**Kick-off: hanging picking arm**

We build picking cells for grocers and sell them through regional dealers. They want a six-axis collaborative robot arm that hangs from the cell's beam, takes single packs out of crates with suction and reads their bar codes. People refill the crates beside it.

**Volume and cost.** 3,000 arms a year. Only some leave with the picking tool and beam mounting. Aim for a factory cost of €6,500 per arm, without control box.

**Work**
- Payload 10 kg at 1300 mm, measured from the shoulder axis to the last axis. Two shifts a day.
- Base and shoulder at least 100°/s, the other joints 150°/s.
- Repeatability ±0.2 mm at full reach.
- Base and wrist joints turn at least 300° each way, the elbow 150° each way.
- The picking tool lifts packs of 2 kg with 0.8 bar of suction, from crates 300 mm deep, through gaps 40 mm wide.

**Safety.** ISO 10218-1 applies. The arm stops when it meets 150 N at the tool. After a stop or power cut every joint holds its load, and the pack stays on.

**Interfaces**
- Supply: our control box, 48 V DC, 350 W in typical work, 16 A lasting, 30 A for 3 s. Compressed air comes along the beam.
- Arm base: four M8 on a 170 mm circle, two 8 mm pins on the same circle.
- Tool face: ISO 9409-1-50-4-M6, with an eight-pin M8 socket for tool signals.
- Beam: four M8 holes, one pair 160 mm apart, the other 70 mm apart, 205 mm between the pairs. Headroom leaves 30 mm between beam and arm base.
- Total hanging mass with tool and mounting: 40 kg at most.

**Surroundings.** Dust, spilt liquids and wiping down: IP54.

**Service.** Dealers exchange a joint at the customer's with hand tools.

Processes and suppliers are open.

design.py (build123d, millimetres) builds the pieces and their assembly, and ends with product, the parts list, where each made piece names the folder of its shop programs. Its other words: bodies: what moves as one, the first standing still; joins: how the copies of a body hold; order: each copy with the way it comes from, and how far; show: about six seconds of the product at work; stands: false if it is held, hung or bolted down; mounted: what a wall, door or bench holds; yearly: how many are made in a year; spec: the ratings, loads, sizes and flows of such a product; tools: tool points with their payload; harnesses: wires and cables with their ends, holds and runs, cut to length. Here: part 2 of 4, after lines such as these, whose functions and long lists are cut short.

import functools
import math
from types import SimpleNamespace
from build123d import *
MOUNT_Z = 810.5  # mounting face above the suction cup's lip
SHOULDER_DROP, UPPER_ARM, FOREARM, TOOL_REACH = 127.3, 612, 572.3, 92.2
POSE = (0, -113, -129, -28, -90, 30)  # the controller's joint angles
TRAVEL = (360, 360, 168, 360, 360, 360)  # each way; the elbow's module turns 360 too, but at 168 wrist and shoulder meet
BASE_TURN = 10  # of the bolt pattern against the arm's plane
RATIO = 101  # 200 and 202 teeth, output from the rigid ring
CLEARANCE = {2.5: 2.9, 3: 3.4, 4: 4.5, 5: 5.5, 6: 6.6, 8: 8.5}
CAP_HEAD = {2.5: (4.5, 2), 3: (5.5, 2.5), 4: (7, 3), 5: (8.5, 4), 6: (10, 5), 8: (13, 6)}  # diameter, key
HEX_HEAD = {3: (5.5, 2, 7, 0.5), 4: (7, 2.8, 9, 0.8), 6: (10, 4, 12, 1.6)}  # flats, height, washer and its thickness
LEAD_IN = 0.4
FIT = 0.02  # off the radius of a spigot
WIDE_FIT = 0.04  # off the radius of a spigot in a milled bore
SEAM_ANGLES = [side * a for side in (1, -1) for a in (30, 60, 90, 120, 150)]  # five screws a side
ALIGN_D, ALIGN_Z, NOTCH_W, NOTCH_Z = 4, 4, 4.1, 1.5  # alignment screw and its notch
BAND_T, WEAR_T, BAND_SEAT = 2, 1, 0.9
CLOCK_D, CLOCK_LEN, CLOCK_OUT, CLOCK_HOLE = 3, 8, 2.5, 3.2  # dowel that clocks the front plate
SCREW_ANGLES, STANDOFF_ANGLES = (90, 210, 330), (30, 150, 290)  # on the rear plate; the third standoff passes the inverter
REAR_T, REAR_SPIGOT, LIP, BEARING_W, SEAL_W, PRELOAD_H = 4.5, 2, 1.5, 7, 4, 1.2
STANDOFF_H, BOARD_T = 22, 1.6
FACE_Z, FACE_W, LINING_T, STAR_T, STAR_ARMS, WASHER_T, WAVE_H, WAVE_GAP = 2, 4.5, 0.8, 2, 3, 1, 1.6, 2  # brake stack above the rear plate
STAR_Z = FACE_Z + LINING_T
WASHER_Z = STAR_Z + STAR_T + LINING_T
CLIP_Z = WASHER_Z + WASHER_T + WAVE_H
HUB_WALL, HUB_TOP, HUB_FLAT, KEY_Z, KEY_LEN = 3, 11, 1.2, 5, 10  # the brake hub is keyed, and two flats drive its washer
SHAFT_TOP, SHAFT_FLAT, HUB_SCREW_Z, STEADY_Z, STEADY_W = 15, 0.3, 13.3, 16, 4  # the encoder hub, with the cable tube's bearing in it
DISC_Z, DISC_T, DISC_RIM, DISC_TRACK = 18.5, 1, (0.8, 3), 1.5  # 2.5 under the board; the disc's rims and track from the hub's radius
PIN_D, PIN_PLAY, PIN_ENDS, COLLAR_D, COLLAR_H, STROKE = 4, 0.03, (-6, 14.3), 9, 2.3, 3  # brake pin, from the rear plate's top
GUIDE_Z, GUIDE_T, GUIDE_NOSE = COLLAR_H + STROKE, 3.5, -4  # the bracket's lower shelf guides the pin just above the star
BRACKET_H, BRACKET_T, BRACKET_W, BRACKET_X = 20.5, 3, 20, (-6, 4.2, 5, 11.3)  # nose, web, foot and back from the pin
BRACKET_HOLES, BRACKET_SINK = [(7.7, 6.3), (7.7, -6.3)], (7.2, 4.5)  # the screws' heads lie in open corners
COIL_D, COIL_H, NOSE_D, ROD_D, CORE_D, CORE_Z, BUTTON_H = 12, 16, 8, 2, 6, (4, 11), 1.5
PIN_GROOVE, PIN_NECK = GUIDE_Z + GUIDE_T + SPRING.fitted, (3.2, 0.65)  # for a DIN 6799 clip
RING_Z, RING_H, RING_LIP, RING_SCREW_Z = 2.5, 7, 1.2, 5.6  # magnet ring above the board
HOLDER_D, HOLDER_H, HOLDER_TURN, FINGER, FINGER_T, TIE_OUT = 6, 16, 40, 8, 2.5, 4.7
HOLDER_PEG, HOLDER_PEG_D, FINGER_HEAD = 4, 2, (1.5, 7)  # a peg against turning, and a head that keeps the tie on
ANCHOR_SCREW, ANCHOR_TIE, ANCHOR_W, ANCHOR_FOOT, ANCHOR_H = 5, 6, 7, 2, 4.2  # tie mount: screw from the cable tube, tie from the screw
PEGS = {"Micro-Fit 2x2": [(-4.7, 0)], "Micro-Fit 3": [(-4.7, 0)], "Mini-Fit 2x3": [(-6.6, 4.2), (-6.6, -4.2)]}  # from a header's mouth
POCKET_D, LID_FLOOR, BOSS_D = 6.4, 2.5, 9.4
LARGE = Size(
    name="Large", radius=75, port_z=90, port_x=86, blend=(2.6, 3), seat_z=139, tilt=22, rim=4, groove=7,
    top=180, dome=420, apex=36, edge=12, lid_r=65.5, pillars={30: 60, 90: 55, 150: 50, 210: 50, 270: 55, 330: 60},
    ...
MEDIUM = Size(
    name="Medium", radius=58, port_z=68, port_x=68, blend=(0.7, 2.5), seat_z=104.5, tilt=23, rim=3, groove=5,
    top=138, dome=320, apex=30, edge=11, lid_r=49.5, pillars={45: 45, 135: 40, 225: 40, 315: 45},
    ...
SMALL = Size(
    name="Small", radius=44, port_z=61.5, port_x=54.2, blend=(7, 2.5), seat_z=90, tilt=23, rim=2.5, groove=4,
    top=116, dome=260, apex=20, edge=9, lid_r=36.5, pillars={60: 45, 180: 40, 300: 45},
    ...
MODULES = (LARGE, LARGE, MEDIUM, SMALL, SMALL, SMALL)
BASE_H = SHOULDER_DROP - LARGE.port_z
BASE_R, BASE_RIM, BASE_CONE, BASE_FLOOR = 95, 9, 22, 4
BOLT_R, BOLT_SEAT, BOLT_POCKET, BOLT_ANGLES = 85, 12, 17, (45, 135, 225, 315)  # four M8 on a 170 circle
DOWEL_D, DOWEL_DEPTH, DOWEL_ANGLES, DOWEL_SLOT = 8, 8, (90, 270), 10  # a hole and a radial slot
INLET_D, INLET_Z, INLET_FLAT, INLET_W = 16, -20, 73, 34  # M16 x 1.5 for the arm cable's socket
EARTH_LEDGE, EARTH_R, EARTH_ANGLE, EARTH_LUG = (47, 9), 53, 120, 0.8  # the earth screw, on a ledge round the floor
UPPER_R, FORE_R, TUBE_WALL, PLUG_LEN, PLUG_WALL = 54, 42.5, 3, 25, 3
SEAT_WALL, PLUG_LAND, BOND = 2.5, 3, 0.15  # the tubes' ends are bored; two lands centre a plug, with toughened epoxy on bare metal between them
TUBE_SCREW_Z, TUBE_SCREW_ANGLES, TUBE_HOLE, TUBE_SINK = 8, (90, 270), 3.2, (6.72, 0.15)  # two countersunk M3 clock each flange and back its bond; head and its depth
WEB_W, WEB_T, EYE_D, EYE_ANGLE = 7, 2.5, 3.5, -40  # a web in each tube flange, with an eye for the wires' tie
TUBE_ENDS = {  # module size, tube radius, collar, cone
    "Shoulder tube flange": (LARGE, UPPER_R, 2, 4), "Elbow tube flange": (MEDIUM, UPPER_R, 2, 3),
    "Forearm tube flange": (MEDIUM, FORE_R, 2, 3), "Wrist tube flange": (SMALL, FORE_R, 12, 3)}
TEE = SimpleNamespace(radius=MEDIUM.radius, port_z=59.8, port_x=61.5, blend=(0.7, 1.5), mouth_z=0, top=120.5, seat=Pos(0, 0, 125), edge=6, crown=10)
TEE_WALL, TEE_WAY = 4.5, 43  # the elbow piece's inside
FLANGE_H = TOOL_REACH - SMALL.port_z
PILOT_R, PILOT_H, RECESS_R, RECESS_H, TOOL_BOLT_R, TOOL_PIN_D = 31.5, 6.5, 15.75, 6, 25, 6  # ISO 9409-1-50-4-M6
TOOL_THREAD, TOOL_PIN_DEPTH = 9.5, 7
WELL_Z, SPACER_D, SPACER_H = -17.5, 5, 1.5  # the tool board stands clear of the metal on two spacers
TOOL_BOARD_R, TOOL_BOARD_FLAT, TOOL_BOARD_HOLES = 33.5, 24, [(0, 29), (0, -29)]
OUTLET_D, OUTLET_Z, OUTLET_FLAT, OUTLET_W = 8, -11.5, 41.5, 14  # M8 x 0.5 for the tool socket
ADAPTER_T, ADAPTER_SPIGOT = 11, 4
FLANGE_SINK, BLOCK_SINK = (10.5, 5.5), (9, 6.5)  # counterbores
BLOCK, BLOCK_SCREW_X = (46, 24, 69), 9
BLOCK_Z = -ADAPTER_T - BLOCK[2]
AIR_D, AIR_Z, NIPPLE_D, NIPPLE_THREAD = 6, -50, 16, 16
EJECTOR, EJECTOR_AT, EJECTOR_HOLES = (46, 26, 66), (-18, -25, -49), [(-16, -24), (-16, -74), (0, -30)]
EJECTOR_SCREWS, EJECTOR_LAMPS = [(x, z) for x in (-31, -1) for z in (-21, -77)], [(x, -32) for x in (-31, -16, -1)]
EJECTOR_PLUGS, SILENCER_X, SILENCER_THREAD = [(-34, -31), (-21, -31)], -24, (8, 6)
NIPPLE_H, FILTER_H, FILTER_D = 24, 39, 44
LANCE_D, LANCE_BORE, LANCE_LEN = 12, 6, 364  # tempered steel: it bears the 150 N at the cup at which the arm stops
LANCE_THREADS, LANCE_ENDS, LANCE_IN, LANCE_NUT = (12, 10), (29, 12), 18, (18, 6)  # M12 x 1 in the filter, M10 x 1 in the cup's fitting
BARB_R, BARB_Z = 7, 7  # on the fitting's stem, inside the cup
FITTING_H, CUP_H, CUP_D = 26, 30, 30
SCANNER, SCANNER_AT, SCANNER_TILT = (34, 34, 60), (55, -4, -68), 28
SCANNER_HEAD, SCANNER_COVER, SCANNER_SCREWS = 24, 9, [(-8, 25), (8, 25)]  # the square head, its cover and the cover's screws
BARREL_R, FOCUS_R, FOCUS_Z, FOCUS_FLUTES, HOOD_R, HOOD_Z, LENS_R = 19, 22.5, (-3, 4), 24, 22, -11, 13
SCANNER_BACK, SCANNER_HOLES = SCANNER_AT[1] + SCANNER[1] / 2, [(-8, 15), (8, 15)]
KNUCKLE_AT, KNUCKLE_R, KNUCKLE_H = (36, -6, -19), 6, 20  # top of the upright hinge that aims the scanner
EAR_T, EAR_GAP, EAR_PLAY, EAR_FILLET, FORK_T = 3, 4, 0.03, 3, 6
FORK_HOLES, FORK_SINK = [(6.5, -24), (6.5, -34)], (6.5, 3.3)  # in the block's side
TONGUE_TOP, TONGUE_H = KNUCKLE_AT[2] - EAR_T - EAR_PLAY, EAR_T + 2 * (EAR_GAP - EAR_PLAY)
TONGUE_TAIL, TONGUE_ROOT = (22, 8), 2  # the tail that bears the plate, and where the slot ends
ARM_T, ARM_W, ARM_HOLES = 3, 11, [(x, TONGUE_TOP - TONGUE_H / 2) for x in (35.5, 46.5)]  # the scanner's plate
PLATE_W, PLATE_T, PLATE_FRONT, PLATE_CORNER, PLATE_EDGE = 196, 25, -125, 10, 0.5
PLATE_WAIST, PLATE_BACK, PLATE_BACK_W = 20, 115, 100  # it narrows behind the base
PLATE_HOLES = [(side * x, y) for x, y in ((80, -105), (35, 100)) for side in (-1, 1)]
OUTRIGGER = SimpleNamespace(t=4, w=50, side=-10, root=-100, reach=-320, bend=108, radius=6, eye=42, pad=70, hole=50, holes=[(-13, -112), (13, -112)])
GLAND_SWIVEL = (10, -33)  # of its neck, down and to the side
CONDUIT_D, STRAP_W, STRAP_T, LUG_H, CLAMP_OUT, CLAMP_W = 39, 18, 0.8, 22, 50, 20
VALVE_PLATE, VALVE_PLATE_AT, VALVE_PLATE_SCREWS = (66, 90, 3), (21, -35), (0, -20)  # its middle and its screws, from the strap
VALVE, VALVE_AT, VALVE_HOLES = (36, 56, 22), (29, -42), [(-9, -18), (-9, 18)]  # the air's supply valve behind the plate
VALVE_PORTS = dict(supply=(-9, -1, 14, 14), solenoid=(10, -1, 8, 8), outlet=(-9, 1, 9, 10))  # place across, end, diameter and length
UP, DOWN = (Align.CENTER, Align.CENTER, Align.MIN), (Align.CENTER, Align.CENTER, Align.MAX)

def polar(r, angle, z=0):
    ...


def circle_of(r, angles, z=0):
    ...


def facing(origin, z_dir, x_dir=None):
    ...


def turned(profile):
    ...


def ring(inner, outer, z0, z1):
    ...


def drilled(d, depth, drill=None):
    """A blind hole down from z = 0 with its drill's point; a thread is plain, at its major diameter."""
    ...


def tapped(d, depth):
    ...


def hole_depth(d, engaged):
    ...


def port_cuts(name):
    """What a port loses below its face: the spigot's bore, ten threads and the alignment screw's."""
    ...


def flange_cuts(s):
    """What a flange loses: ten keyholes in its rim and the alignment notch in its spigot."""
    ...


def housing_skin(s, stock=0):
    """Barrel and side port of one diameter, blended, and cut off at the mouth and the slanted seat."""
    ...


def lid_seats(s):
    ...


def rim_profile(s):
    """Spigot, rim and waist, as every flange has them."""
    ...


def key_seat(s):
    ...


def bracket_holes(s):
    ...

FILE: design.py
# ================================================================ boards
def make_drive_board(s):
    with BuildPart() as board:
        with BuildSketch():
            Circle(s.board_r)
            with Locations((s.board_flat + 20, 0)):
                Rectangle(40, 2 * s.board_r, mode=Mode.SUBTRACT)
            if s.lid_r - 4 < s.board_r - 1:
                with Locations(*[Rot(0, 0, a) * Pos(s.lid_r + 3, 0) for a in s.pillars]):
                    SlotCenterToCenter(6, 8, mode=Mode.SUBTRACT)
            Circle(s.tube_r + 1, mode=Mode.SUBTRACT)
            with Locations((-s.pin_r, 0)):
                Circle(COIL_D / 2 + 0.75, mode=Mode.SUBTRACT)
            with Locations(*circle_of(s.hole_r, STANDOFF_ANGLES)):
                Circle(3.2 / 2, mode=Mode.SUBTRACT)
            with Locations(s.holder):
                Circle(2.4 / 2, mode=Mode.SUBTRACT)
            with Locations(polar(s.holder_r + HOLDER_PEG, HOLDER_TURN)):
                Circle(HOLDER_PEG_D / 2 + 0.1, mode=Mode.SUBTRACT)
            for socket, kind in zip(("tube", "port", "motor"), (*s.plugs, s.motor_plug)):
                if kind in PEGS:
                    with Locations(*[Pos(s.sockets[socket]) * Pos(peg) for peg in PEGS[kind]]):
                        Circle(3 / 2, mode=Mode.SUBTRACT)
        extrude(amount=BOARD_T)
    return board.part


def make_tool_board():
    with BuildPart() as board:
        with BuildSketch():
            Circle(TOOL_BOARD_R)
            with Locations((-TOOL_BOARD_FLAT - 10, 0)):
                Rectangle(20, 2 * TOOL_BOARD_R, mode=Mode.SUBTRACT)
            with Locations(*TOOL_BOARD_HOLES):
                Circle(2.7 / 2, mode=Mode.SUBTRACT)
        extrude(amount=BOARD_T)
    return board.part


def holder_outside():
    """A post with a finger that the wires are tied to, and a rib with a peg; the mould parts at the finger's underside."""
    parting = Plane.XY.offset(HOLDER_H - FINGER_T)
    with BuildPart() as holder:
        with BuildSketch(parting):
            Circle(HOLDER_D / 2)
        extrude(amount=FINGER_T - HOLDER_H, taper=1)
        with Locations(parting):
            Cone(HOLDER_D / 2, HOLDER_D / 2 - 0.1, FINGER_T, align=UP)
        for x, size, height, draft in ((FINGER / 2, (FINGER - 1, 4), FINGER_T, 2), (FINGER - FINGER_HEAD[0] / 2, FINGER_HEAD, FINGER_T, 2),
                                       (0.5 - HOLDER_PEG, (3.6, 2.6), FINGER_T - HOLDER_H, 0.7)):
            with BuildSketch(parting):
                with Locations((x, 0)):
                    Rectangle(*size)
            extrude(amount=height, taper=draft)
        with Locations((-HOLDER_PEG, 0)):
            Cone(HOLDER_PEG_D / 2 - 0.1, HOLDER_PEG_D / 2, BOARD_T, align=DOWN)
    return holder.part


def make_cable_holder():
    with BuildPart() as holder:
        add(holder_outside())
        Cone(0.9, 0.83, 6, align=UP, mode=Mode.SUBTRACT)
        with Locations((0, 0, HOLDER_H)):
            Cone(1.2, 1.4, 8, align=DOWN, mode=Mode.SUBTRACT)
    return holder.part


def make_cable_anchor():
    """A screw-on tie mount: a foot, and a bridge that the tie goes through."""
    with BuildPart() as anchor:
        with BuildSketch():
            with Locations((ANCHOR_TIE / 2, 0)):
                RectangleRounded(ANCHOR_TIE + 6.4, ANCHOR_W, 0.5)
        extrude(amount=ANCHOR_FOOT)
        with Locations((ANCHOR_TIE, 0, ANCHOR_FOOT)):
            Box(5.4, ANCHOR_W - 3, ANCHOR_H - ANCHOR_FOOT, align=UP)
            Box(3, ANCHOR_W, 1.2, align=UP, mode=Mode.SUBTRACT)
        Hole(CLEARANCE[3] / 2)
    return anchor.part


def make_board_spacer():
    return turned(ring(2.7 / 2, SPACER_D / 2, 0, SPACER_H))


# ================================================================ base, tubes, elbow, tool flange
EARTH, EARTH_DEPTH = polar(EARTH_R, EARTH_ANGLE, EARTH_LEDGE[1] - BASE_H), hole_depth(3, 6 - EARTH_LUG)


def base_profile():
    s, floor = LARGE, BASE_FLOOR - BASE_H
    return [(0, -BASE_H), (BASE_R, -BASE_H, 0.5), (BASE_R, BASE_RIM - BASE_H), (s.radius, BASE_CONE - BASE_H), (s.radius, 0, 0.3),
            (s.port_r, 0, LEAD_IN), (s.port_r, EARTH[2]), (EARTH_LEDGE[0], EARTH[2]), (EARTH_LEDGE[0], floor), (0, floor)]


def make_base():
    with BuildPart() as base:
        add(turned(base_profile()), rotation=(0, 0, 15))
        add(port_cuts(LARGE.name), mode=Mode.SUBTRACT)
        with BuildSketch(Plane.XY.offset(BOLT_SEAT - BASE_H)):
            with PolarLocations(BOLT_R + 8, 4, BOLT_ANGLES[0]):
                SlotCenterToCenter(16, BOLT_POCKET)
        extrude(amount=BASE_CONE, mode=Mode.SUBTRACT)
        with Locations(*circle_of(BOLT_R, BOLT_ANGLES)):
            Hole(CLEARANCE[8] / 2)
        with Locations(polar(BOLT_R, DOWEL_ANGLES[0], -BASE_H)):
            add(drilled(DOWEL_D, DOWEL_DEPTH), rotation=(180, 0, 0), mode=Mode.SUBTRACT)
        with BuildSketch(Plane.XY.offset(-BASE_H)):
            with Locations(polar(BOLT_R, DOWEL_ANGLES[1])):
                SlotOverall(DOWEL_SLOT, DOWEL_D + 2 * FIT, rotation=DOWEL_ANGLES[1])
        extrude(amount=DOWEL_DEPTH, mode=Mode.SUBTRACT)
        with Locations(EARTH):
            add(tapped(3, EARTH_DEPTH), mode=Mode.SUBTRACT)
        with BuildSketch():  # flat for the socket
            with Locations((-INLET_FLAT - 20, 0)):
                RectangleRounded(40, INLET_W, 6.5)
        extrude(amount=-BASE_H, mode=Mode.SUBTRACT)
        with Locations(facing((-INLET_FLAT, 0, INLET_Z), (1, 0, 0))):
            Cylinder(INLET_D / 2, 20, align=UP, mode=Mode.SUBTRACT)
    return base.part


def tube_stop(name):
    """From a tube flange's face to where its tube begins."""
    s, _, collar, cone = TUBE_ENDS[name]
    return s.spline_z + collar + cone


def tube_flange_bore(name):
    s, tube_r, *_ = TUBE_ENDS[name]
    return min(tube_r - TUBE_WALL - PLUG_WALL, s.port_r - s.spigot_t - 2)


def tube_flange_profile(name):
    s, tube_r, collar, _ = TUBE_ENDS[name]
    stop, land, bond = tube_stop(name), tube_r - SEAT_WALL - WIDE_FIT, tube_r - SEAT_WALL - BOND
    way, bore, end = tube_r - TUBE_WALL - PLUG_WALL, tube_flange_bore(name), stop + PLUG_LEN
    return [*rim_profile(s), (s.port_r, s.spline_z - BAND_SEAT), (s.lip_r, s.spline_z - BAND_SEAT), (s.lip_r, s.spline_z), (s.radius, s.spline_z),
            (s.radius, s.spline_z + collar), (tube_r, stop), (land, stop), (land, stop + PLUG_LAND), (bond, stop + PLUG_LAND),
            (bond, end - PLUG_LAND), (land, end - PLUG_LAND), (land, end, 1), (way, end, 1), *[(way, stop), (bore, stop, 1)] * (bore < way),
            (bore, WEB_T), (bore - WEB_W, WEB_T, 0.8), (bore - WEB_W, 0, 0.8)]


def tie_eye(name):
    return polar(tube_flange_bore(name) - EYE_D / 2 - 1, EYE_ANGLE)


def tube_screws(r, z):
    return [Rot(0, 0, a) * facing((r, 0, z), (1, 0, 0)) for a in TUBE_SCREW_ANGLES]


def plug_screws(name):
    """The elbow piece's port lies a quarter turn from the wrist's."""
    turn = Rot(0, 0, 90 * (name == "Forearm tube flange"))
    return [turn * place for place in tube_screws(TUBE_ENDS[name][1] - SEAT_WALL, tube_stop(name) + TUBE_SCREW_Z)]


def make_tube_flange(name):
    with BuildPart() as flange:
        add(turned(tube_flange_profile(name)), rotation=(0, 0, 10))
        add(flange_cuts(TUBE_ENDS[name][0]), mode=Mode.SUBTRACT)
        with Locations(*plug_screws(name)):
            Cylinder(3 / 2, PLUG_WALL + 1, align=DOWN, mode=Mode.SUBTRACT)
        with Locations(tie_eye(name)):
            Hole(EYE_D / 2)
    return flange.part


UPPER_LEN = UPPER_ARM - LARGE.port_x - MEDIUM.port_x - tube_stop("Shoulder tube flange") - tube_stop("Elbow tube flange")
FORE_LEN = FOREARM - TEE.port_x - SMALL.port_x - tube_stop("Forearm tube flange") - tube_stop("Wrist tube flange")


def tube_profile(r, length):
    seat, bore, depth = r - SEAT_WALL, r - TUBE_WALL, PLUG_LEN + 1
    return [(seat, 0, LEAD_IN), (r, 0), (r, length), (seat, length, LEAD_IN), (seat, length - depth), (bore, length - depth), (bore, depth), (seat, depth)]


def tube_holes(r, length):
    return [place for z in (TUBE_SCREW_Z, length - TUBE_SCREW_Z) for place in tube_screws(r, z)]


def make_arm_tube(r, length):
    with BuildPart() as tube:
        add(turned(tube_profile(r, length)))
        with Locations(*tube_holes(r, length)):
            CounterSinkHole(TUBE_HOLE / 2, TUBE_SINK[0] / 2 + TUBE_SINK[1], TUBE_WALL + 1, 90)
    return tube.part


def make_upper_tube():
    return make_arm_tube(UPPER_R, UPPER_LEN)


def make_forearm_tube():
    return make_arm_tube(FORE_R, FORE_LEN)


ELBOW_PORTS = (facing((0, 0, 0), (0, 0, -1), (-1, 0, 0)), facing((TEE.port_x, 0, TEE.port_z), (1, 0, 0), (0, 1, 0)))


def elbow_crown(inset, low):
    """The barrel from the level low up, closed by a round edge and a shallow dome."""
    r, edge = TEE.radius - inset, TEE.edge - inset
    with BuildPart() as crown:
        with BuildSketch(Plane.XZ.rotated((0, 0, 180))):
            with BuildLine():
                side = Polyline((0, TEE.top + TEE.crown - inset), (0, low), (r, low), (r, TEE.top))
                rim = JernArc(side @ 1, (0, 1), edge, 81)
                TangentArc(rim @ 1, side @ 0, tangent=rim % 1)
            make_face()
        revolve(axis=Axis.Z)
    return crown.part


def elbow_skin(stock=0):
    with BuildPart() as skin:
        add(housing_skin(TEE, stock))
        split(bisect_by=Plane.XY.offset(TEE.top - 0.5), keep=Keep.BOTTOM)
        add(elbow_crown(0, TEE.top - 0.5))
    return skin.part


def elbow_room(past=10):
    with BuildPart() as room:
        add(elbow_crown(TEE_WALL, 0))
        with Locations(facing((0, 0, TEE.port_z), (1, 0, 0), (0, 0, -1))):
            Cylinder(TEE.radius - TEE_WALL - 1.5, TEE.port_x, align=UP)
        for port in ELBOW_PORTS:
            split(bisect_by=Plane(port).offset(-MEDIUM.ring_t), keep=Keep.BOTTOM)
        with Locations(*[port * Pos(0, 0, -MEDIUM.ring_t - 20) for port in ELBOW_PORTS]):
            Cylinder(TEE_WAY, MEDIUM.ring_t + 20 + past, align=UP)
    return room.part


def make_elbow_piece():
    with BuildPart() as elbow:
        add(elbow_skin())
        add(elbow_room(), mode=Mode.SUBTRACT)
        with Locations(*ELBOW_PORTS):
            add(port_cuts(MEDIUM.name), mode=Mode.SUBTRACT)
    return elbow.part


def tool_flange_profile():
    s = SMALL
    return [(0, RECESS_H - FLANGE_H), (RECESS_R, RECESS_H - FLANGE_H), (RECESS_R, -FLANGE_H, 0.5), (PILOT_R, -FLANGE_H, 0.5),
            (PILOT_R, PILOT_H - FLANGE_H), (s.radius, PILOT_H - FLANGE_H, 2), (s.radius, 0, 0.3), (s.port_r, 0, LEAD_IN),
            (s.port_r, WELL_Z), (0, WELL_Z)]


TOOL_BOARD_DEPTH = hole_depth(2.5, 6 - BOARD_T - SPACER_H)


def make_tool_flange():
    with BuildPart() as flange:
        add(turned(tool_flange_profile()), rotation=(0, 0, 15))
        add(port_cuts(SMALL.name), mode=Mode.SUBTRACT)
        with Locations(*circle_of(TOOL_BOLT_R, BOLT_ANGLES, -FLANGE_H)):
            add(tapped(6, TOOL_THREAD), rotation=(180, 0, 0), mode=Mode.SUBTRACT)
        with Locations((-TOOL_BOLT_R, 0, -FLANGE_H)):
            add(drilled(TOOL_PIN_D, TOOL_PIN_DEPTH), rotation=(180, 0, 0), mode=Mode.SUBTRACT)
        with Locations(*[(x, y, WELL_Z) for x, y in TOOL_BOARD_HOLES]):
            add(tapped(2.5, TOOL_BOARD_DEPTH), mode=Mode.SUBTRACT)
        with Locations(facing((-OUTLET_FLAT, 0, OUTLET_Z), (-1, 0, 0), (0, 1, 0))):
            Box(40, OUTLET_W, 5, align=UP, mode=Mode.SUBTRACT)
            Cylinder(OUTLET_D / 2, 9, align=DOWN, mode=Mode.SUBTRACT)
    return flange.part


# ================================================================ standard parts
def hexagon(flats, z0, z1):
    with BuildPart() as prism:
        with BuildSketch(Plane.XY.offset(z0)):
            RegularPolygon(flats / 2, 6, major_radius=False, rotation=30)
        extrude(amount=z1 - z0)
    return prism.part


def make_cap_screw(d, length):
    head, key = CAP_HEAD[d]
    with BuildPart() as screw:
        add(turned([(0, -length), (d / 2, -length, 0.1 * d), (d / 2, 0), (head / 2, 0), (head / 2, d, 0.1 * d), (0, d)]))
        add(hexagon(key, 0.45 * d, d), mode=Mode.SUBTRACT)
    return screw.part


def make_round_screw(d, length, head, height, key):
    with BuildPart() as screw:
        add(turned([(0, -length), (d / 2, -length, 0.1 * d), (d / 2, 0), (head / 2, 0), (head / 2, height, 0.55 * height), (0, height)]))
        add(hexagon(key, 0.4 * height, height), mode=Mode.SUBTRACT)
    return screw.part


def make_sunk_screw(d, length, head, key):
    with BuildPart() as screw:
        add(turned([(0, -length), (d / 2, -length, 0.1 * d), (d / 2, (d - head) / 2), (head / 2, 0), (0, 0)]))
        add(hexagon(key, -0.4 * d, 0), mode=Mode.SUBTRACT)
    return screw.part


def make_seam_screw(s):
    flats, height, washer, t = HEX_HEAD[s.seam_d]
    with BuildPart() as screw:
        add(turned([(0, t - s.seam_len), (s.seam_d / 2, t - s.seam_len, 0.3), (s.seam_d / 2, 0), (washer / 2, 0), (washer / 2, t), (0, t)]))
        add(hexagon(flats, t, t + height))
    return screw.part


def make_set_screw(d, length):
    with BuildPart() as screw:
        add(turned([(0, -length), (d / 2, -length, 0.12 * d), (d / 2, 0), (0, 0)]))
        add(hexagon(d / 2, -0.4 * d, 0), mode=Mode.SUBTRACT)
    return screw.part


def make_standoff(length, stud):
    with BuildPart() as standoff:
        add(hexagon(5, 0, length))
        Cylinder(3 / 2, stud, align=DOWN)
        with Locations((0, 0, length)):
            Hole(3 / 2, 8)
    return standoff.part


def make_dowel(d, length):
    return turned([(0, 0), (d / 2, 0, d / 10), (d / 2, length, d / 10), (0, length)])


def make_socket(thread, behind, flats, nose, out):
    """A round panel socket: its thread lies below z = 0, its hexagon and coupling above."""
    with BuildPart() as socket:
        Cylinder(thread / 2, behind, align=DOWN)
        add(hexagon(flats, 0, 3))
        Cylinder(nose / 2, out, align=UP)
        with Locations((0, 0, out)):
            Hole(nose / 2 - 1.2, 4)
    return socket.part


# ================================================================ suction tool
def tool_adapter_profile():
    return [(0, -ADAPTER_T), (PILOT_R, -ADAPTER_T, 0.5), (PILOT_R, 0, 0.5), (RECESS_R - FIT, 0), (RECESS_R - FIT, ADAPTER_SPIGOT, 0.5), (0, ADAPTER_SPIGOT)]


def make_tool_adapter():
    with BuildPart() as adapter:
        add(turned(tool_adapter_profile()))
        with Locations(*[Pos(p) * Rot(180, 0, 0) for p in circle_of(TOOL_BOLT_R, BOLT_ANGLES, -ADAPTER_T)]):
            CounterBoreHole(CLEARANCE[6] / 2, FLANGE_SINK[0] / 2, FLANGE_SINK[1])
        with Locations((BLOCK_SCREW_X, 0, ADAPTER_SPIGOT), (-BLOCK_SCREW_X, 0, ADAPTER_SPIGOT)):
            CounterBoreHole(CLEARANCE[5] / 2, BLOCK_SINK[0] / 2, BLOCK_SINK[1])
        with Locations((TOOL_BOLT_R, 0)):
            Hole(TOOL_PIN_D / 2)
    return adapter.part


BLOCK_DEPTHS = {NIPPLE_D: NIPPLE_THREAD + 5, 5: hole_depth(5, 7.5), 3: hole_depth(3, 7.5)}
AIR_WAY = (AIR_D + 2, AIR_Z - BLOCK_Z + 5)  # diameter and depth
ORING_SEAT = (11.2, 1.15)  # diameter and depth, round the ejector's port


def make_tool_block():
    half = BLOCK[1] / 2
    with BuildPart() as block:
        with Locations((0, 0, BLOCK_Z)):
            Box(*BLOCK, align=UP)
        with Locations((BLOCK_SCREW_X, 0, -ADAPTER_T), (-BLOCK_SCREW_X, 0, -ADAPTER_T)):
            add(tapped(5, BLOCK_DEPTHS[5]), mode=Mode.SUBTRACT)
        with Locations(facing((0, 0, BLOCK_Z), (0, 0, -1))):  # the vacuum's way
            add(drilled(NIPPLE_D, BLOCK_DEPTHS[NIPPLE_D], NIPPLE_D - 1.5), mode=Mode.SUBTRACT)
            add(drilled(*AIR_WAY), mode=Mode.SUBTRACT)
        with Locations(facing((0, -half, AIR_Z), (0, -1, 0))):
            CounterBoreHole(AIR_D / 2, ORING_SEAT[0] / 2, ORING_SEAT[1], half)
        with Locations(*[facing((x, -half, z), (0, -1, 0)) for x, z in EJECTOR_HOLES]):
            Hole(CLEARANCE[4] / 2)
        with Locations(*[facing((BLOCK[0] / 2, y, z), (1, 0, 0)) for y, z in FORK_HOLES]):
            add(tapped(3, BLOCK_DEPTHS[3]), mode=Mode.SUBTRACT)
    return block.part


EJECTOR_TOP, EJECTOR_FRONT = EJECTOR_AT[2] + EJECTOR[2] / 2, EJECTOR_AT[1] - EJECTOR[1] / 2
EJECTOR_THREADS = {  # diameter, depth and places
    "mount": (4, 8, [facing((x, -BLOCK[1] / 2, z), (0, 1, 0)) for x, z in EJECTOR_HOLES]),  # screwed from behind the block
    "cover": (3, 8, [facing((x, EJECTOR_FRONT, z), (0, -1, 0)) for x, z in EJECTOR_SCREWS]),
    "plugs": (5, 6, [facing((x, y, EJECTOR_TOP), (0, 0, 1)) for x, y in EJECTOR_PLUGS]),
    "silencer": (SILENCER_THREAD[0], 8, [facing((SILENCER_X, EJECTOR_AT[1], EJECTOR_TOP - EJECTOR[2]), (0, 0, -1))])}
AIR_INLET, VALVE_LEAD = (15, -32, -28), (-31, -6, EJECTOR_TOP - 8)  # the valve's socket is on the back
SCANNER_SOCKET, SCANNER_SOCKET_H = Pos(7, -9, SCANNER[2] / 2 - 4) * Rot(32, 0, 0), 11


def make_ejector():
    x, y, z = EJECTOR_AT
    with BuildPart() as ejector:
        with Locations((x + 2, y, z)):
            Box(EJECTOR[0] + 4, *EJECTOR[1:])
        fillet(ejector.edges().filter_by(Axis.Z), 2)
        with Locations(facing(VALVE_LEAD, (0, -1, 0))):
            Cylinder(4, 8, align=UP)
        with Locations(facing(AIR_INLET, (0, 0, -1), (-1, 0, 0))):  # elbow for the air
            Cylinder(4.5, 8, align=UP)
            with Locations((1, 0, 8)):
                Box(12, 10, 10, align=UP)
        with Locations(*[facing((lx, EJECTOR_FRONT, lz), (0, -1, 0)) for lx, lz in EJECTOR_LAMPS]):
            Cone(1.5, 1, 0.8, align=UP)
        for d, depth, places in EJECTOR_THREADS.values():
            with Locations(*places):
                Cylinder(d / 2, depth, align=DOWN, mode=Mode.SUBTRACT)
        with Locations(facing((0, -BLOCK[1] / 2, AIR_Z), (0, 1, 0))):
            Hole(AIR_D / 2, 12)
    return ejector.part


def make_silencer():
    d, length = SILENCER_THREAD
    with BuildPart() as silencer:
        add(turned([(0, -length), (d / 2, -length), (d / 2, 0), (6, 0), (6, 12), (10, 12), (10, 30, 2), (0, 30)]))
        add(hexagon(17, 7, 12))
    return silencer.part


def make_port_plug():
    with BuildPart() as port_plug:
        Cylinder(5 / 2, 4, align=DOWN)
        Cylinder(4, 2, align=UP)
        add(hexagon(8, 2, 7))
    return port_plug.part


def make_oring():
    with BuildPart() as oring:
        Torus(4.75, 0.75)
    return oring.part


def make_nipple():
    with BuildPart() as nipple:
        add(turned([(0, -NIPPLE_H - NIPPLE_THREAD), (NIPPLE_D / 2, -NIPPLE_H - NIPPLE_THREAD), (NIPPLE_D / 2, -NIPPLE_H), (10, -NIPPLE_H), (10, 0),
                    (NIPPLE_D / 2, 0), (NIPPLE_D / 2, NIPPLE_THREAD), (0, NIPPLE_THREAD)]))
        add(hexagon(24, -NIPPLE_H, -11))
        Hole(AIR_D / 2)
    return nipple.part


def make_filter():
    with BuildPart() as body:
        add(turned([(0, -FILTER_H), (FILTER_D / 2, -FILTER_H), (FILTER_D / 2, -12), (0, -12)]))
        fillet(body.edges().filter_by(GeomType.CIRCLE), 7)
        add(hexagon(32, -18, 0))
        add(turned([(0, -FILTER_H), (LANCE_THREADS[0] / 2, -FILTER_H), (LANCE_THREADS[0] / 2, -NIPPLE_THREAD - 2), (NIPPLE_D / 2, -NIPPLE_THREAD - 2),
                    (NIPPLE_D / 2, 0), (0, 0)]), mode=Mode.SUBTRACT)
    return body.part


def lance_profile():
    bore, tip, r = LANCE_BORE / 2, LANCE_THREADS[1] / 2, LANCE_D / 2
    return [(bore, -LANCE_LEN), (tip, -LANCE_LEN, 0.7), (tip, LANCE_ENDS[1] - LANCE_LEN), (r, LANCE_ENDS[1] - LANCE_LEN), (r, 0, 0.7), (bore, 0)]


def make_lance():
    return turned(lance_profile())


def make_lance_nut():
    with BuildPart() as nut:
        add(hexagon(LANCE_NUT[0], 0, LANCE_NUT[1]))
        Hole(LANCE_THREADS[0] / 2)
    return nut.part


def make_cup_fitting():
    neck = -FITTING_H - BARB_Z
    with BuildPart() as fitting:
        add(hexagon(14, -18, 0))
        add(turned([(0, neck - 3), (5, neck - 3), (BARB_R, neck - 0.5), (BARB_R, neck), (6, neck), (6, -FITTING_H), (11, -FITTING_H), (11, -20, 1),
                    (6, -20), (6, -18), (0, -18)]))
        CounterBoreHole(LANCE_BORE / 2, LANCE_THREADS[1] / 2, LANCE_ENDS[1] + 2)
    return fitting.part


def make_suction_cup():
    r, neck, groove = CUP_D / 2, 5.4, BARB_R - 0.3
    return turned([(neck, 0), (neck, -BARB_Z), (groove, -BARB_Z), (groove, -11), (9, -14), (r - 3, -19), (8, -24), (r - 1.5, -CUP_H), (r, -CUP_H),
                   (10.5, -24), (r, -20), (r, -18), (12, -14), (12, 0, 1)])


SCANNER_PLACE = Pos(SCANNER_AT) * Rot(0, -SCANNER_TILT, 0)


def scanner_holes():
    return [(p.X, p.Z) for p in ((SCANNER_PLACE * Pos(x, 0, z)).position for x, z in SCANNER_HOLES)]


def make_scanner_plate():
    """Flat on z = 0; its y is the tool's z."""
    with BuildPart() as plate:
        with BuildSketch():
            Polygon(*scanner_holes(), *ARM_HOLES[::-1], align=None)
            offset(amount=ARM_W / 2)
            with Locations(*ARM_HOLES, *scanner_holes()):
                Circle(CLEARANCE[3] / 2, mode=Mode.SUBTRACT)
        extrude(amount=ARM_T)
    return plate.part

def make_scanner():
    """A square head with its cover and socket; below it the lens barrel, the fluted focus ring and the hood."""
    half, top = SCANNER[1] / 2, SCANNER[2] / 2
    neck, (low, high) = top - SCANNER_HEAD, FOCUS_Z
    with BuildPart() as scanner:
        with BuildSketch(Plane.XY.offset(neck)):
            RectangleRounded(*SCANNER[:2], 4)
        extrude(amount=SCANNER_HEAD)
        chamfer(scanner.edges().group_by(Axis.Z)[-1], 1.5)
        with BuildSketch(Plane.XY.offset(top - SCANNER_COVER)):  # the cover's seam
            Rectangle(SCANNER[0] + 1, SCANNER[1] + 1)
            RectangleRounded(SCANNER[0] - 1, SCANNER[1] - 1, 3.5, mode=Mode.SUBTRACT)
        extrude(amount=-0.6, mode=Mode.SUBTRACT)
        add(turned([(0, 5 - top), (LENS_R, 5 - top), (LENS_R, 3 - top), (HOOD_R - 3, 3 - top), (HOOD_R - 2, -top), (HOOD_R, -top, 1),
                    (HOOD_R, HOOD_Z, 2), (BARREL_R, HOOD_Z), (BARREL_R, low), (FOCUS_R, low, 0.5), (FOCUS_R, high, 0.5), (half - 1, high),
                    (half - 1, neck), (0, neck)]))
        with Locations((0, 0, low)):
            with PolarLocations(FOCUS_R + 0.5, FOCUS_FLUTES, 180 / FOCUS_FLUTES):
                Cylinder(1.3, high - low, align=UP, mode=Mode.SUBTRACT)
        with Locations(*[facing((x, -half, z), (0, -1, 0)) for x, z in SCANNER_SCREWS]):
            Cone(2.2, 1.5, 1, align=UP)
        with Locations(SCANNER_SOCKET):
            Cylinder(4, SCANNER_SOCKET_H, align=UP)
            add(hexagon(10, 0, SCANNER_SOCKET_H - 2))
        with Locations(*[facing((x, half, z), (0, 1, 0)) for x, z in SCANNER_HOLES]):
            Hole(3 / 2, 9)
    return scanner.part


FORK_FACE = BLOCK[0] / 2 + FORK_T
FORK_SLOTS = [KNUCKLE_AT[2] - EAR_T - EAR_GAP / 2 - k * (EAR_T + EAR_GAP) for k in (0, 1)]
FORK_GRIP, TONGUE_DEPTH = 2 * (EAR_T + EAR_GAP), hole_depth(3, 7)


def fork_plan():
    x, y, _ = KNUCKLE_AT
    with BuildSketch() as plan:
        with Locations((FORK_FACE - FORK_T / 2, 0)):
            Rectangle(FORK_T, BLOCK[1])
        with Locations((x, y)):
            Rectangle(x - FORK_FACE, 2 * KNUCKLE_R, align=(Align.MAX, Align.CENTER))
            Circle(KNUCKLE_R)
        fillet(plan.vertices().sort_by_distance((FORK_FACE, y + KNUCKLE_R))[0], EAR_FILLET)
    return plan.face()


def make_knuckle_fork():
    """Three ears on a foot. The screw is threaded in the lowest, and squeezes the others on the tongue's fingers."""
    plan = fork_plan()
    with BuildPart() as fork:
        extrude(Pos(0, 0, KNUCKLE_AT[2]) * plan, KNUCKLE_H, (0, 0, -1))
        with Locations(*[(FORK_FACE, 0, z) for z in FORK_SLOTS]):
            Box(3 * KNUCKLE_R, BLOCK[1], EAR_GAP, align=(Align.MIN, Align.CENTER, Align.CENTER), mode=Mode.SUBTRACT)
        with Locations(KNUCKLE_AT):
            CounterBoreHole(3 / 2, CLEARANCE[3] / 2, FORK_GRIP)
        with Locations(*[facing((FORK_FACE, y, z), (1, 0, 0)) for y, z in FORK_HOLES]):
            CounterBoreHole(CLEARANCE[3] / 2, FORK_SINK[0] / 2, FORK_SINK[1])
    return fork.part


def tongue_plan():
    x, y, _ = KNUCKLE_AT
    left, (tail_w, tail_t) = x - KNUCKLE_R, TONGUE_TAIL
    with BuildSketch() as plan:
        with BuildLine():
            nose = CenterArc((x, y), KNUCKLE_R, 180, 140)
            Polyline(nose @ 1, (left + tail_w, SCANNER_BACK - tail_t), (left + tail_w, SCANNER_BACK), (left, SCANNER_BACK), nose @ 0)
        make_face()
    return plan.face()


def make_knuckle_tongue():
    plan = tongue_plan()
    with BuildPart() as tongue:
        extrude(Pos(0, 0, TONGUE_TOP) * plan, TONGUE_H, (0, 0, -1))
        with Locations((KNUCKLE_AT[0], TONGUE_ROOT, TONGUE_TOP - TONGUE_H / 2)):
            Box(2 * TONGUE_TAIL[0], 3 * KNUCKLE_R, EAR_T + 2 * EAR_PLAY, align=(Align.CENTER, Align.MAX, Align.CENTER), mode=Mode.SUBTRACT)
        with Locations(KNUCKLE_AT):
            Hole(CLEARANCE[3] / 2, KNUCKLE_H)
        with Locations(*[facing((x, SCANNER_BACK, z), (0, 1, 0)) for x, z in ARM_HOLES]):
            add(tapped(3, TONGUE_DEPTH), mode=Mode.SUBTRACT)
    return tongue.part


# ================================================================ beam plate and dress
PLATE_DEPTHS = {8: 20, 6: hole_depth(6, 12)}


def plate_plan():
    half = [(PLATE_W / 2, PLATE_FRONT), (PLATE_W / 2, PLATE_WAIST), (PLATE_BACK_W / 2, PLATE_BACK)]
    with BuildSketch() as plan:
        Polygon(*half, *[(-x, y) for x, y in half[::-1]], align=None)
        fillet(plan.vertices(), PLATE_CORNER)
    return plan.face()


OUTRIGGER_SCREWS = [(OUTRIGGER.side + x, y, 0) for x, y in OUTRIGGER.holes]


def make_beam_plate():
    """z = 0 is the face that the base lies on."""
    plan = plate_plan()
    with BuildPart() as plate:
        extrude(plan, PLATE_T, (0, 0, 1))
        with Locations(*[(x, y, PLATE_T) for x, y in PLATE_HOLES]):  # the beam and its four M8 bolts belong to the cell
            Hole(CLEARANCE[8] / 2)
        chamfer(plate.edges().filter_by(Plane.XY), PLATE_EDGE)
        with Locations(*circle_of(BOLT_R, BOLT_ANGLES)):
            add(tapped(8, PLATE_DEPTHS[8]), rotation=(180, 0, 0), mode=Mode.SUBTRACT)
        with Locations(*circle_of(BOLT_R, [a + 90 for a in DOWEL_ANGLES])):
            add(drilled(DOWEL_D, DOWEL_DEPTH + 2), rotation=(180, 0, 0), mode=Mode.SUBTRACT)
        with Locations(*OUTRIGGER_SCREWS):
            add(tapped(6, PLATE_DEPTHS[6]), rotation=(180, 0, 0), mode=Mode.SUBTRACT)
    return plate.part


def outrigger_leg():
    """Where the bent leg starts: y runs up the leg, z out of its outer face."""
    o = OUTRIGGER
    return Pos(0, o.reach, -o.radius) * Rot(o.bend, 0, 0) * Pos(0, 0, o.radius)


def make_outrigger():
    o = OUTRIGGER
    with BuildPart() as outrigger:
        with BuildSketch():
            with Locations((0, (o.root + o.reach) / 2)):
                Rectangle(o.w, o.root - o.reach)
            with Locations(*o.holes):
                Circle(CLEARANCE[6] / 2, mode=Mode.SUBTRACT)
        extrude(amount=o.t)
        revolve(outrigger.faces().sort_by(Axis.Y)[0], Axis((0, o.reach, -o.radius), (1, 0, 0)), o.bend)
        with BuildSketch(Plane(outrigger_leg())):
            with Locations((0, -o.eye / 2)):
                Rectangle(o.w, o.eye)
            with Locations((0, -o.eye)):
                Circle(o.pad / 2)
                Circle(o.hole / 2 + 0.25, mode=Mode.SUBTRACT)
        extrude(amount=o.t)
    return outrigger.part


GLAND_BALL = Pos(0, 0, 16) * Rot(*GLAND_SWIVEL, 0)


def make_conduit_gland():
    bore, thread, rim = CONDUIT_D / 2, OUTRIGGER.hole / 2, OUTRIGGER.pad / 2
    with BuildPart() as gland:
        add(turned([(0, -14), (thread, -14), (thread, 0), (rim, 0), (rim, 8, 2), (rim - 4, 8), (rim - 4, 20, 3), (0, 20)]))
        with Locations(GLAND_BALL):
            Sphere(bore + 6)
            Cylinder(bore + 3, 24, align=UP)
            Cylinder(bore, 30, align=UP, mode=Mode.SUBTRACT)
        Cylinder(bore - 2, 50, mode=Mode.SUBTRACT)
    return gland.part


def make_gland_nut():
    with BuildPart() as nut:
        add(hexagon(60, 0, 8))
        Hole(OUTRIGGER.hole / 2)
    return nut.part


def make_strap(r, screws=(0,)):
    """A band clamp round z; its bolt draws two trunnions together under a bridge that looks along +x."""
    middle, bridge = (screws[0] + screws[-1]) / 2, 12 + screws[0] - screws[-1]
    with BuildPart() as strap:
        Cylinder(r + STRAP_T, STRAP_W)
        with Locations((r + LUG_H / 2 - 1, 0, middle)):
            Box(LUG_H + 2, 10, bridge)
        with Locations((r + 4, 10.6), (r + 4, -10.6)):
            Cylinder(6, STRAP_W)
            Cylinder(6 - STRAP_T, STRAP_W, mode=Mode.SUBTRACT)
        with Locations(facing((r + 4, 0, 0), (0, 1, 0))):
            Cylinder(2.5, 50)
            add(hexagon(8, 16.2, 21))
        Cylinder(r, 2 * bridge, mode=Mode.SUBTRACT)
        with Locations(*[facing((r + LUG_H, 0, z), (1, 0, 0)) for z in screws]):
            Hole(6 / 2, 11)
    return strap.part


def make_conduit_holder():
    """A hinged ring round z with its foot toward -x and its latch opposite."""
    foot = LUG_H - CLAMP_OUT
    with BuildPart() as holder:
        with BuildSketch():
            Circle(CONDUIT_D / 2 + 4)
            with Locations((foot + 6, 0)):
                Rectangle(12, 22)
            with Locations((CONDUIT_D / 2 + 6, 0)):
                RectangleRounded(12, 14, 2)
            Circle(CONDUIT_D / 2, mode=Mode.SUBTRACT)
        extrude(amount=CLAMP_W / 2, both=True)
        with Locations(facing((foot + 3, 0, 0), (1, 0, 0))):
            Cylinder(5.5, 8, align=UP, mode=Mode.SUBTRACT)
            Cylinder(CLEARANCE[6] / 2, 3, align=DOWN, mode=Mode.SUBTRACT)
        with Locations(facing((0, 0, 0), (1, 0, 0))):  # for the key
            Cylinder(3.5, 40, align=UP, mode=Mode.SUBTRACT)
    return holder.part


def make_forearm_tie():
    with BuildPart() as tie:
        add(turned(ring(FORE_R, FORE_R + 1.2, -2.4, 2.4)))
        with Locations((FORE_R + 3, 0)):
            Box(5, 7, 7.5)
    return tie.part


def make_forearm_plate():
    w, h, t = VALVE_PLATE
    with BuildPart() as plate:
        with BuildSketch():
            with Locations(VALVE_PLATE_AT):
                RectangleRounded(w, h, 3)
            with Locations(*[(0, y) for y in VALVE_PLATE_SCREWS]):
                Circle(CLEARANCE[6] / 2, mode=Mode.SUBTRACT)
            with Locations(VALVE_AT), Locations(*VALVE_HOLES):
                Circle(CLEARANCE[4] / 2, mode=Mode.SUBTRACT)
        extrude(amount=t)
    return plate.part


def valve_port(name):
    """The mouth of a push-in fitting or of the coil's socket."""
    x, end, _, length = VALVE_PORTS[name]
    return facing((x, end * (VALVE[1] / 2 + length), VALVE[2] / 2), (0, end, 0))


def make_supply_valve():
    """Valve body and coil side by side, on z = 0"""
    with BuildPart() as valve:
        Box(*VALVE, align=UP)
        fillet(valve.edges().filter_by(Axis.Y), 2)
        with Locations((1, 0, VALVE[2])):
            Box(1, VALVE[1], 2, mode=Mode.SUBTRACT)
        for name, (_, _, d, length) in VALVE_PORTS.items():
            with Locations(valve_port(name)):
                Cylinder(d / 2, length, align=DOWN)
                add(hexagon(d + 1, -length, 4 - length))
        with Locations(*VALVE_HOLES):
            Cylinder(4 / 2, 9, align=UP, mode=Mode.SUBTRACT)
    return valve.part


# ================================================================ where everything stands
X, Y, Z = Vector(1, 0, 0), Vector(0, 1, 0), Vector(0, 0, 1)


def in_plane(angle):
    return Vector(math.cos(math.radians(angle)), 0, math.sin(math.radians(angle)))


def point(frame, *p):
    return list((frame * Pos(*p)).position)


def way(frame, *v):
    return list((frame * Pos(*v)).position - frame.position)


ALONG_UPPER, ALONG_FORE, ALONG_WRIST = in_plane(POSE[1]), in_plane(sum(POSE[1:3])), in_plane(90 + sum(POSE[1:4]))
ALONG_TOOL = (-Y).rotate(Axis((0, 0, 0), ALONG_WRIST), POSE[4])
AXES = (-Z, -Y, -Y, -Y, ALONG_WRIST, ALONG_TOOL)
HEAD = Z * (MOUNT_Z - SHOULDER_DROP)
SHOULDER = HEAD - Y * (LARGE.port_x + LARGE.port_z)
ELBOW = SHOULDER + ALONG_UPPER * UPPER_ARM
BEND = ELBOW + Y * (MEDIUM.port_z + TEE.port_z)
WRIST_1 = BEND + ALONG_FORE * FOREARM
WRIST_2 = WRIST_1 - Y * (SMALL.port_z + SMALL.port_x)
WRIST_3 = WRIST_2 + ALONG_WRIST * (SMALL.port_z + SMALL.port_x)
FRAMES = [facing(centre - to_lid * s.port_z, to_lid, to_port) for s, (centre, to_lid, to_port) in zip(MODULES, (
    (HEAD, -Z, -Y), (SHOULDER, -Y, ALONG_UPPER), (ELBOW, -Y, -ALONG_UPPER),
    (WRIST_1, Y, -ALONG_FORE), (WRIST_2, -ALONG_WRIST, Y), (WRIST_3, -ALONG_TOOL, -ALONG_WRIST)))]
BEAM = Pos(0, 0, MOUNT_Z) * Rot(0, 0, BASE_TURN)
BASE = BEAM * facing((0, 0, -BASE_H), -Z, -Y)
ELBOW_PIECE = facing(BEND - Y * TEE.port_z, Y, ALONG_FORE)
TOOL = FRAMES[5] * Pos(0, 0, -FLANGE_H) * Rot(0, 0, -POSE[5])
FLANGE = TOOL * Pos(0, 0, FLANGE_H) * Rot(0, 0, 180)
PORTS = [frame * s.port for frame, s in zip(FRAMES, MODULES)]
FORE_PORT = ELBOW_PIECE * ELBOW_PORTS[1]
OUTPUTS = (BASE, PORTS[0], ELBOW_PIECE * ELBOW_PORTS[0], PORTS[4], PORTS[5], FLANGE)  # the port that each output flange lies on
LINKS = ("base", "shoulder", "upper arm", "forearm", "wrist 1", "wrist 2", "tool")
JOINTS = ("J1 base", "J2 shoulder", "J3 elbow", "J4 wrist 1", "J5 wrist 2", "J6 wrist 3")
HOUSED_IN, DRIVES = (1, 2, 2, 3, 4, 5), (0, 1, 3, 4, 5, 6)  # the link of each module's housing, and of its output

PLACES, BODIES = {}, {link: [] for link in LINKS}
JOINS, ORDER, LAST_STEPS, WIRED, SEAMS = [], [], [], [], []
MOTION = {key: [] for key in ("joints", "couples", "followers", "drives", "stops", "springs")}


def put(piece, body, *places):
    """Enters copies of a piece on a body, and gives their names."""
    known = PLACES.setdefault(piece, [])
    names = [f"{piece}-{len(known) + k + 1}" for k in range(len(places))]
    known += places
    BODIES.setdefault(body, []).extend(names)
    return names


def join(a, b, how):
    JOINS.append([a[0], b[0], how])


def step(copies, frame, direction, travel):
    return {"put": copies, "from": way(frame, *direction), "travel": travel}


def group(name, first, *steps):
    ORDER.append({"group": name, "steps": [{"put": first}, *steps]})
    return ["@" + name]


def cap(d, length):
    return f"Cap screw M{d}x{length}"


def bearing(size):
    return f"Bearing {(6800 if size[2] == BEARING_W else 6700) + {15: 2, 17: 3}.get(size[0], size[0] // 5)}"


def module(k):
    """Places module k, and builds it aside from the housing outward."""
    s, frame, output, name = MODULES[k], FRAMES[k], OUTPUTS[k], JOINTS[k][:2]
    fixed, driven, rotor_body, pin_body = LINKS[HOUSED_IN[k]], LINKS[DRIVES[k]], f"{name} rotor", f"{name} brake pin"
    plunger_body, lid_side, out_side = f"{name} plunger", (0, 0, 1), (0, 0, -1)

    def own(piece, body=fixed, z=0, on=frame):
        return put(f"{s.name} {piece}", body, on * Pos(0, 0, z))

    def round_about(piece, body, r, angles, z, on=frame, flip=0):
        return put(piece, body, *[on * Rot(0, 0, a) * Pos(r, 0, z) * Rot(flip, 0, 0) for a in angles])

    def ball_bearing(size, z, outer=fixed, inner=rotor_body):
        return put(f"{bearing(size)} outer ring", outer, frame * Pos(0, 0, z)), put(f"{bearing(size)} inner ring", inner, frame * Pos(0, 0, z))

    housing, stator, front_plate, rear_plate, seal = own("housing"), own("stator"), own("front plate"), own("rear plate"), own("shaft seal", z=s.seal_z)
    shaft, rotor, cam = own("motor shaft", rotor_body), own("rotor", rotor_body), own("wave generator", rotor_body)
    front, rear = ball_bearing(s.front, s.front_z), ball_bearing(s.rear, s.rear_z)
    flexspline, rigid_ring = own("flexspline"), own("rigid ring", driven, on=output)
    gear = flexspline + own("outer race") + own("inner race", driven, on=output) + rigid_ring + cam
    flange, tube, wear_ring = own("output flange", driven, on=output), own("cable tube", driven, on=output), own("wear ring", z=s.spline_z)
    hub, star = own("brake hub", rotor_body, s.deck_z), own("brake star", f"{name} brake star", s.deck_z + STAR_Z)
    washer, linings = own("friction washer", rotor_body, s.deck_z + WASHER_Z), [own("brake lining", rotor_body, s.deck_z + z) for z in (FACE_Z, STAR_Z + STAR_T)]
    waves = [own("wave spring", rotor_body, s.deck_z + CLIP_Z - WAVE_H + s.waves[2] * n) for n in range(s.waves[0])]
    circlip, key = own("circlip", rotor_body, s.deck_z + CLIP_Z), put(f"Key {s.key[0]}x{KEY_LEN}", rotor_body, frame * key_seat(s))
    encoder_hub, disc = own("encoder hub", rotor_body, s.deck_z), own("encoder disc", rotor_body, s.deck_z + DISC_Z)
    steady, inner_seal = ball_bearing(s.steady, s.deck_z + STEADY_Z, rotor_body, driven), own("inner seal", rotor_body, s.pilot_z + LEAD_IN)
    hub_screw = put("Set screw M3x3", rotor_body, frame * facing((s.hub_r - SHAFT_FLAT, 0, s.deck_z + HUB_SCREW_Z), X))
    preload, dowel = own("preload washer", z=s.rear_z + BEARING_W), put("Plate dowel", fixed, frame * Pos(-s.mount_r, 0, s.floor_z - CLOCK_OUT))
    pin_at = frame * Pos(-s.pin_r, 0, s.deck_z) * Rot(0, 0, 180)
    coil_at = pin_at * Pos(0, 0, BRACKET_H)
    bracket, pin = put("Solenoid bracket", fixed, pin_at), put("Brake pin", pin_body, pin_at)
    coil, plunger = put("Solenoid", fixed, coil_at), put("Solenoid plunger", plunger_body, coil_at)
    spring, pin_clip = put("Pin spring", fixed, pin_at * Pos(0, 0, GUIDE_Z + GUIDE_T)), put("Pin clip", pin_body, pin_at * Pos(0, 0, PIN_GROOVE))
    board, magnet = own("drive board", z=s.board_z), own("magnet ring", driven, s.board_top + RING_Z)
    ring_screw = put("Set screw M3x3", driven, frame * facing((0, -s.tube_r - HUB_WALL, s.board_top + RING_Z + RING_SCREW_Z), -Y))
    holder = put("Cable holder", fixed, frame * Pos(*s.holder, s.board_top) * Rot(0, 0, HOLDER_TURN + 180))
    holder_screw = put("Holder screw", fixed, frame * Pos(*s.holder, s.board_z) * Rot(180, 0, 0))
    anchor_at = output * Pos(s.anchor_r, 0) * Rot(180, 0, 0)
    anchor, anchor_screw = put("Cable anchor", driven, anchor_at), put("Button screw M3x6", driven, anchor_at * Pos(0, 0, ANCHOR_FOOT))
    for a, b in ((stator, housing), (rotor, shaft), (disc, encoder_hub), (linings[0], hub), (linings[1], washer)):
        join(a, b, "glue")
    for a, b in ((seal, front_plate), (inner_seal, shaft), (front[0], front_plate), (front[1], shaft), (rear[1], shaft), (steady[0], encoder_hub),
                 (tube, flange), (dowel, housing)):
        join(a, b, "press")
    for a, b in ((circlip, hub), (wear_ring, housing)):
        join(a, b, "snap")
    in_seat = [front[0] + front[1]]
    if s.snap_ring:
        in_seat.append(own("snap ring", z=s.floor_z))
        join(in_seat[-1], front_plate, "snap")

    rotor_group = group(f"{name} rotor", front_plate, step(seal, frame, out_side, 30), *[step(copy, frame, lid_side, 30) for copy in in_seat],
                        step(shaft, frame, out_side, 110), step(inner_seal, frame, out_side, 15), step(rotor, frame, lid_side, 90),
                        step(rear[0] + rear[1], frame, lid_side, 40))
    rear_group = group(f"{name} rear plate", rear_plate, step(preload, frame, out_side, 20))
    washer_group = group(f"{name} lined washer", washer, step(linings[1], frame, out_side, 10))
    brake_group = group(f"{name} brake", hub, *[step(copy, frame, lid_side, 25) for copy in (linings[0], star, washer_group, *waves, circlip)])
    encoder_group = group(f"{name} encoder", encoder_hub, step(steady[0] + steady[1], frame, lid_side, 15), step(disc, frame, lid_side, 15))
    coil_group = group(f"{name} solenoid", bracket, step(pin, frame, out_side, 25), step(spring, frame, lid_side, 20),
                       step(pin_clip, frame, (1, 0, 0), 15), step(coil + plunger, frame, lid_side, 20))
    output_group = group(f"{name} output", flange, step(tube, frame, lid_side, 20), step(anchor, frame, out_side, 15), step(anchor_screw, frame, out_side, 20))
    board_group = group(f"{name} board", board, step(holder, frame, lid_side, 10), step(holder_screw, frame, out_side, 15))
    built = group(
        f"{name} module", housing, step(dowel, frame, out_side, 60), step(stator, frame, out_side, 130),
        step(rotor_group, frame, out_side, 140), step(rear_group, frame, lid_side, 80),
        step(round_about(cap(3, 10), fixed, s.hole_r, SCREW_ANGLES, s.deck_z), frame, lid_side, 70),
        step(gear, frame, out_side, 60),  # with flange sealant on the flexspline's brim and the rigid ring
        step(round_about(cap(s.gear_d, s.mount_len), fixed, s.mount_r, s.gear_angles, s.race_z, flip=180), frame, out_side, 60),
        step(round_about(cap(s.cam_d, s.cam_len), rotor_body, s.cam_r, s.cam_angles, s.race_z - s.cam_d, flip=180), frame, out_side, 30),
        step(wear_ring, frame, out_side, 15), step(output_group, frame, out_side, 160),
        step(round_about(cap(s.gear_d, s.output_len), driven, s.output_r, s.gear_angles, 0, output, 180), frame, out_side, 50),
        step(key, frame, (1, 0, 0), s.port_x), step(brake_group, frame, lid_side, 70),
        step(encoder_group, frame, lid_side, 60), step(hub_screw, frame, (1, 0, 0), s.port_x), step(coil_group, frame, lid_side, 70),
        step(put(cap(3, 20), fixed, *[frame * Pos(p) * Pos(0, 0, BRACKET_H - BRACKET_SINK[1]) for p in bracket_holes(s)]), frame, lid_side, 70),
        step(round_about("Board standoff", fixed, s.hole_r, STANDOFF_ANGLES, s.deck_z), frame, lid_side, 70),
        step(board_group, frame, lid_side, 60),
        step(round_about(cap(3, 6), fixed, s.hole_r, STANDOFF_ANGLES, s.board_top), frame, lid_side, 50),
        step(magnet, frame, lid_side, 50), step(ring_screw, frame, (0, -1, 0), s.radius),
        step([round_about(f"Lid pillar {length}", fixed, s.lid_r, [a], s.sleeve_z)[0] for a, length in s.pillars.items()], frame, lid_side, 80))
    LAST_STEPS.extend([step(own("lid gasket", on=frame * s.seat), frame, lid_side, 70), step(own("lid"), frame, lid_side, 70),
                       step(put("Button screw M3x8", fixed, *[frame * seat * Pos(0, 0, LID_FLOOR) for seat in lid_seats(s)]), frame, lid_side, 25)])

    WIRED.append(SimpleNamespace(s=s, frame=frame, board=board[0], stator=stator[0], coil=coil[0], holder=holder[0], magnet=magnet[0],
                                 anchor=anchor[0], anchor_at=anchor_at))

    axis = {"at": point(frame, 0, 0, 0), "axis": list(AXES[k])}
    stroke = {"type": "slide", "on": fixed, "at": point(pin_at, 0, 0, 0), "axis": way(frame, *lid_side), "range": [0, STROKE]}
    MOTION["joints"] += [
        {"name": JOINTS[k], "type": "hinge", "on": LINKS[k], "moves": LINKS[k + 1], **axis, "range": [-TRAVEL[k] - POSE[k], TRAVEL[k] - POSE[k]]},
        {"name": rotor_body, "type": "hinge", "on": fixed, "moves": rotor_body, **axis},
        # the wave spring presses the star on its hub, so that it slips before the gear is overloaded
        {"name": f"{name} brake slip", "type": "hinge", "on": rotor_body, "moves": f"{name} brake star", **axis, "holds_by": linings[1] + star},
        # drawn released: the live coil holds plunger and pin down against the pin's spring
        {"name": plunger_body, "moves": plunger_body, **stroke, "holds_by": coil + plunger},
        {"name": pin_body, "moves": pin_body, **stroke}]
    MOTION["followers"].append({"joint": pin_body, "between": pin + plunger, "toward": 1})
    outward = DRIVES[k] - HOUSED_IN[k]  # at base and shoulder the housing turns and the output stands
    MOTION["couples"].append({"follows": rotor_body, "drive": JOINTS[k], "ratio": RATIO * outward, "unit": True,
                              "between": cam + (rigid_ring if outward > 0 else flexspline)})
    MOTION["drives"].append({"joint": JOINTS[k], "by": stator + rotor, "rated": s.rated, "peak": s.peak, "speed": s.speed, "brake": True})
    MOTION["stops"] += [{"joint": plunger_body, "at": at, "between": plunger + coil} for at in (0, STROKE)]
    MOTION["stops"] += [{"joint": pin_body, "at": at, "between": pin + stop} for at, stop in ((0, rear_plate), (STROKE, bracket))]
    MOTION["springs"].append({"copy": spring[0], "from": [fixed, point(pin_at, 0, 0, GUIDE_Z + GUIDE_T)], "to": [pin_body, point(pin_at, 0, 0, PIN_GROOVE)]})
    return built


def seam_screws(s, port, body):
    """The ten screws are started in the port before the flange's keyholes go over their heads."""
    return step(put(f"{s.name} seam screw", body, *[port * Rot(0, 0, a) * Pos(s.seam_r, 0, s.rim) for a in SEAM_ANGLES]), port, (0, 0, 1), 25)


def seam(s, port, body, coming, brings_port=False):
    """Twists what is coming home on its keyholes and fits the alignment screw."""
    side = -1 if brings_port else 1
    if brings_port:
        next(g for g in ORDER if g.get("group") == coming[0][1:])["steps"].append(seam_screws(s, port, body))
    else:
        ORDER.append(seam_screws(s, port, body))
    ORDER.append({**step(coming, port, (0, 0, side), 30), "turn": {"at": point(port, 0, 0, 0), "axis": way(port, 0, 0, 1), "angle": -side * s.twist}})
    screw = put(f"Set screw M4x{s.align_len}", body, port * facing((s.port_r - 2 + s.align_len, 0, -ALIGN_Z), X))
    ORDER.append(step(screw, port, (1, 0, 0), 25))
    SEAMS.extend(screw)
    # the band is a closed ring: it is stretched over the housing before the seam is joined, and slid home last
    LAST_STEPS.append({"put": put(f"{s.name} seam band", body, port * Pos(0, 0, s.rim)), "in_place": "opened"})


def arm_tube(name, body, length, first, first_port, last, last_port):
    flanges, place = (put(first, body, first_port), put(last, body, last_port)), last_port * Pos(0, 0, tube_stop(last))
    tube = put(name, body, place)
    for flange in flanges:
        join(flange, tube, "glue")
    heads = [place * hole * Pos(0, 0, -TUBE_SINK[1]) for hole in tube_holes(TUBE_ENDS[last][1], length)]
    return group(name, flanges[0], step(tube, first_port, (0, 0, 1), 40), step(flanges[1], first_port, (0, 0, 1), 40),
                 *[step(put("Tube screw", body, head), head, (0, 0, 1), 25) for head in heads])
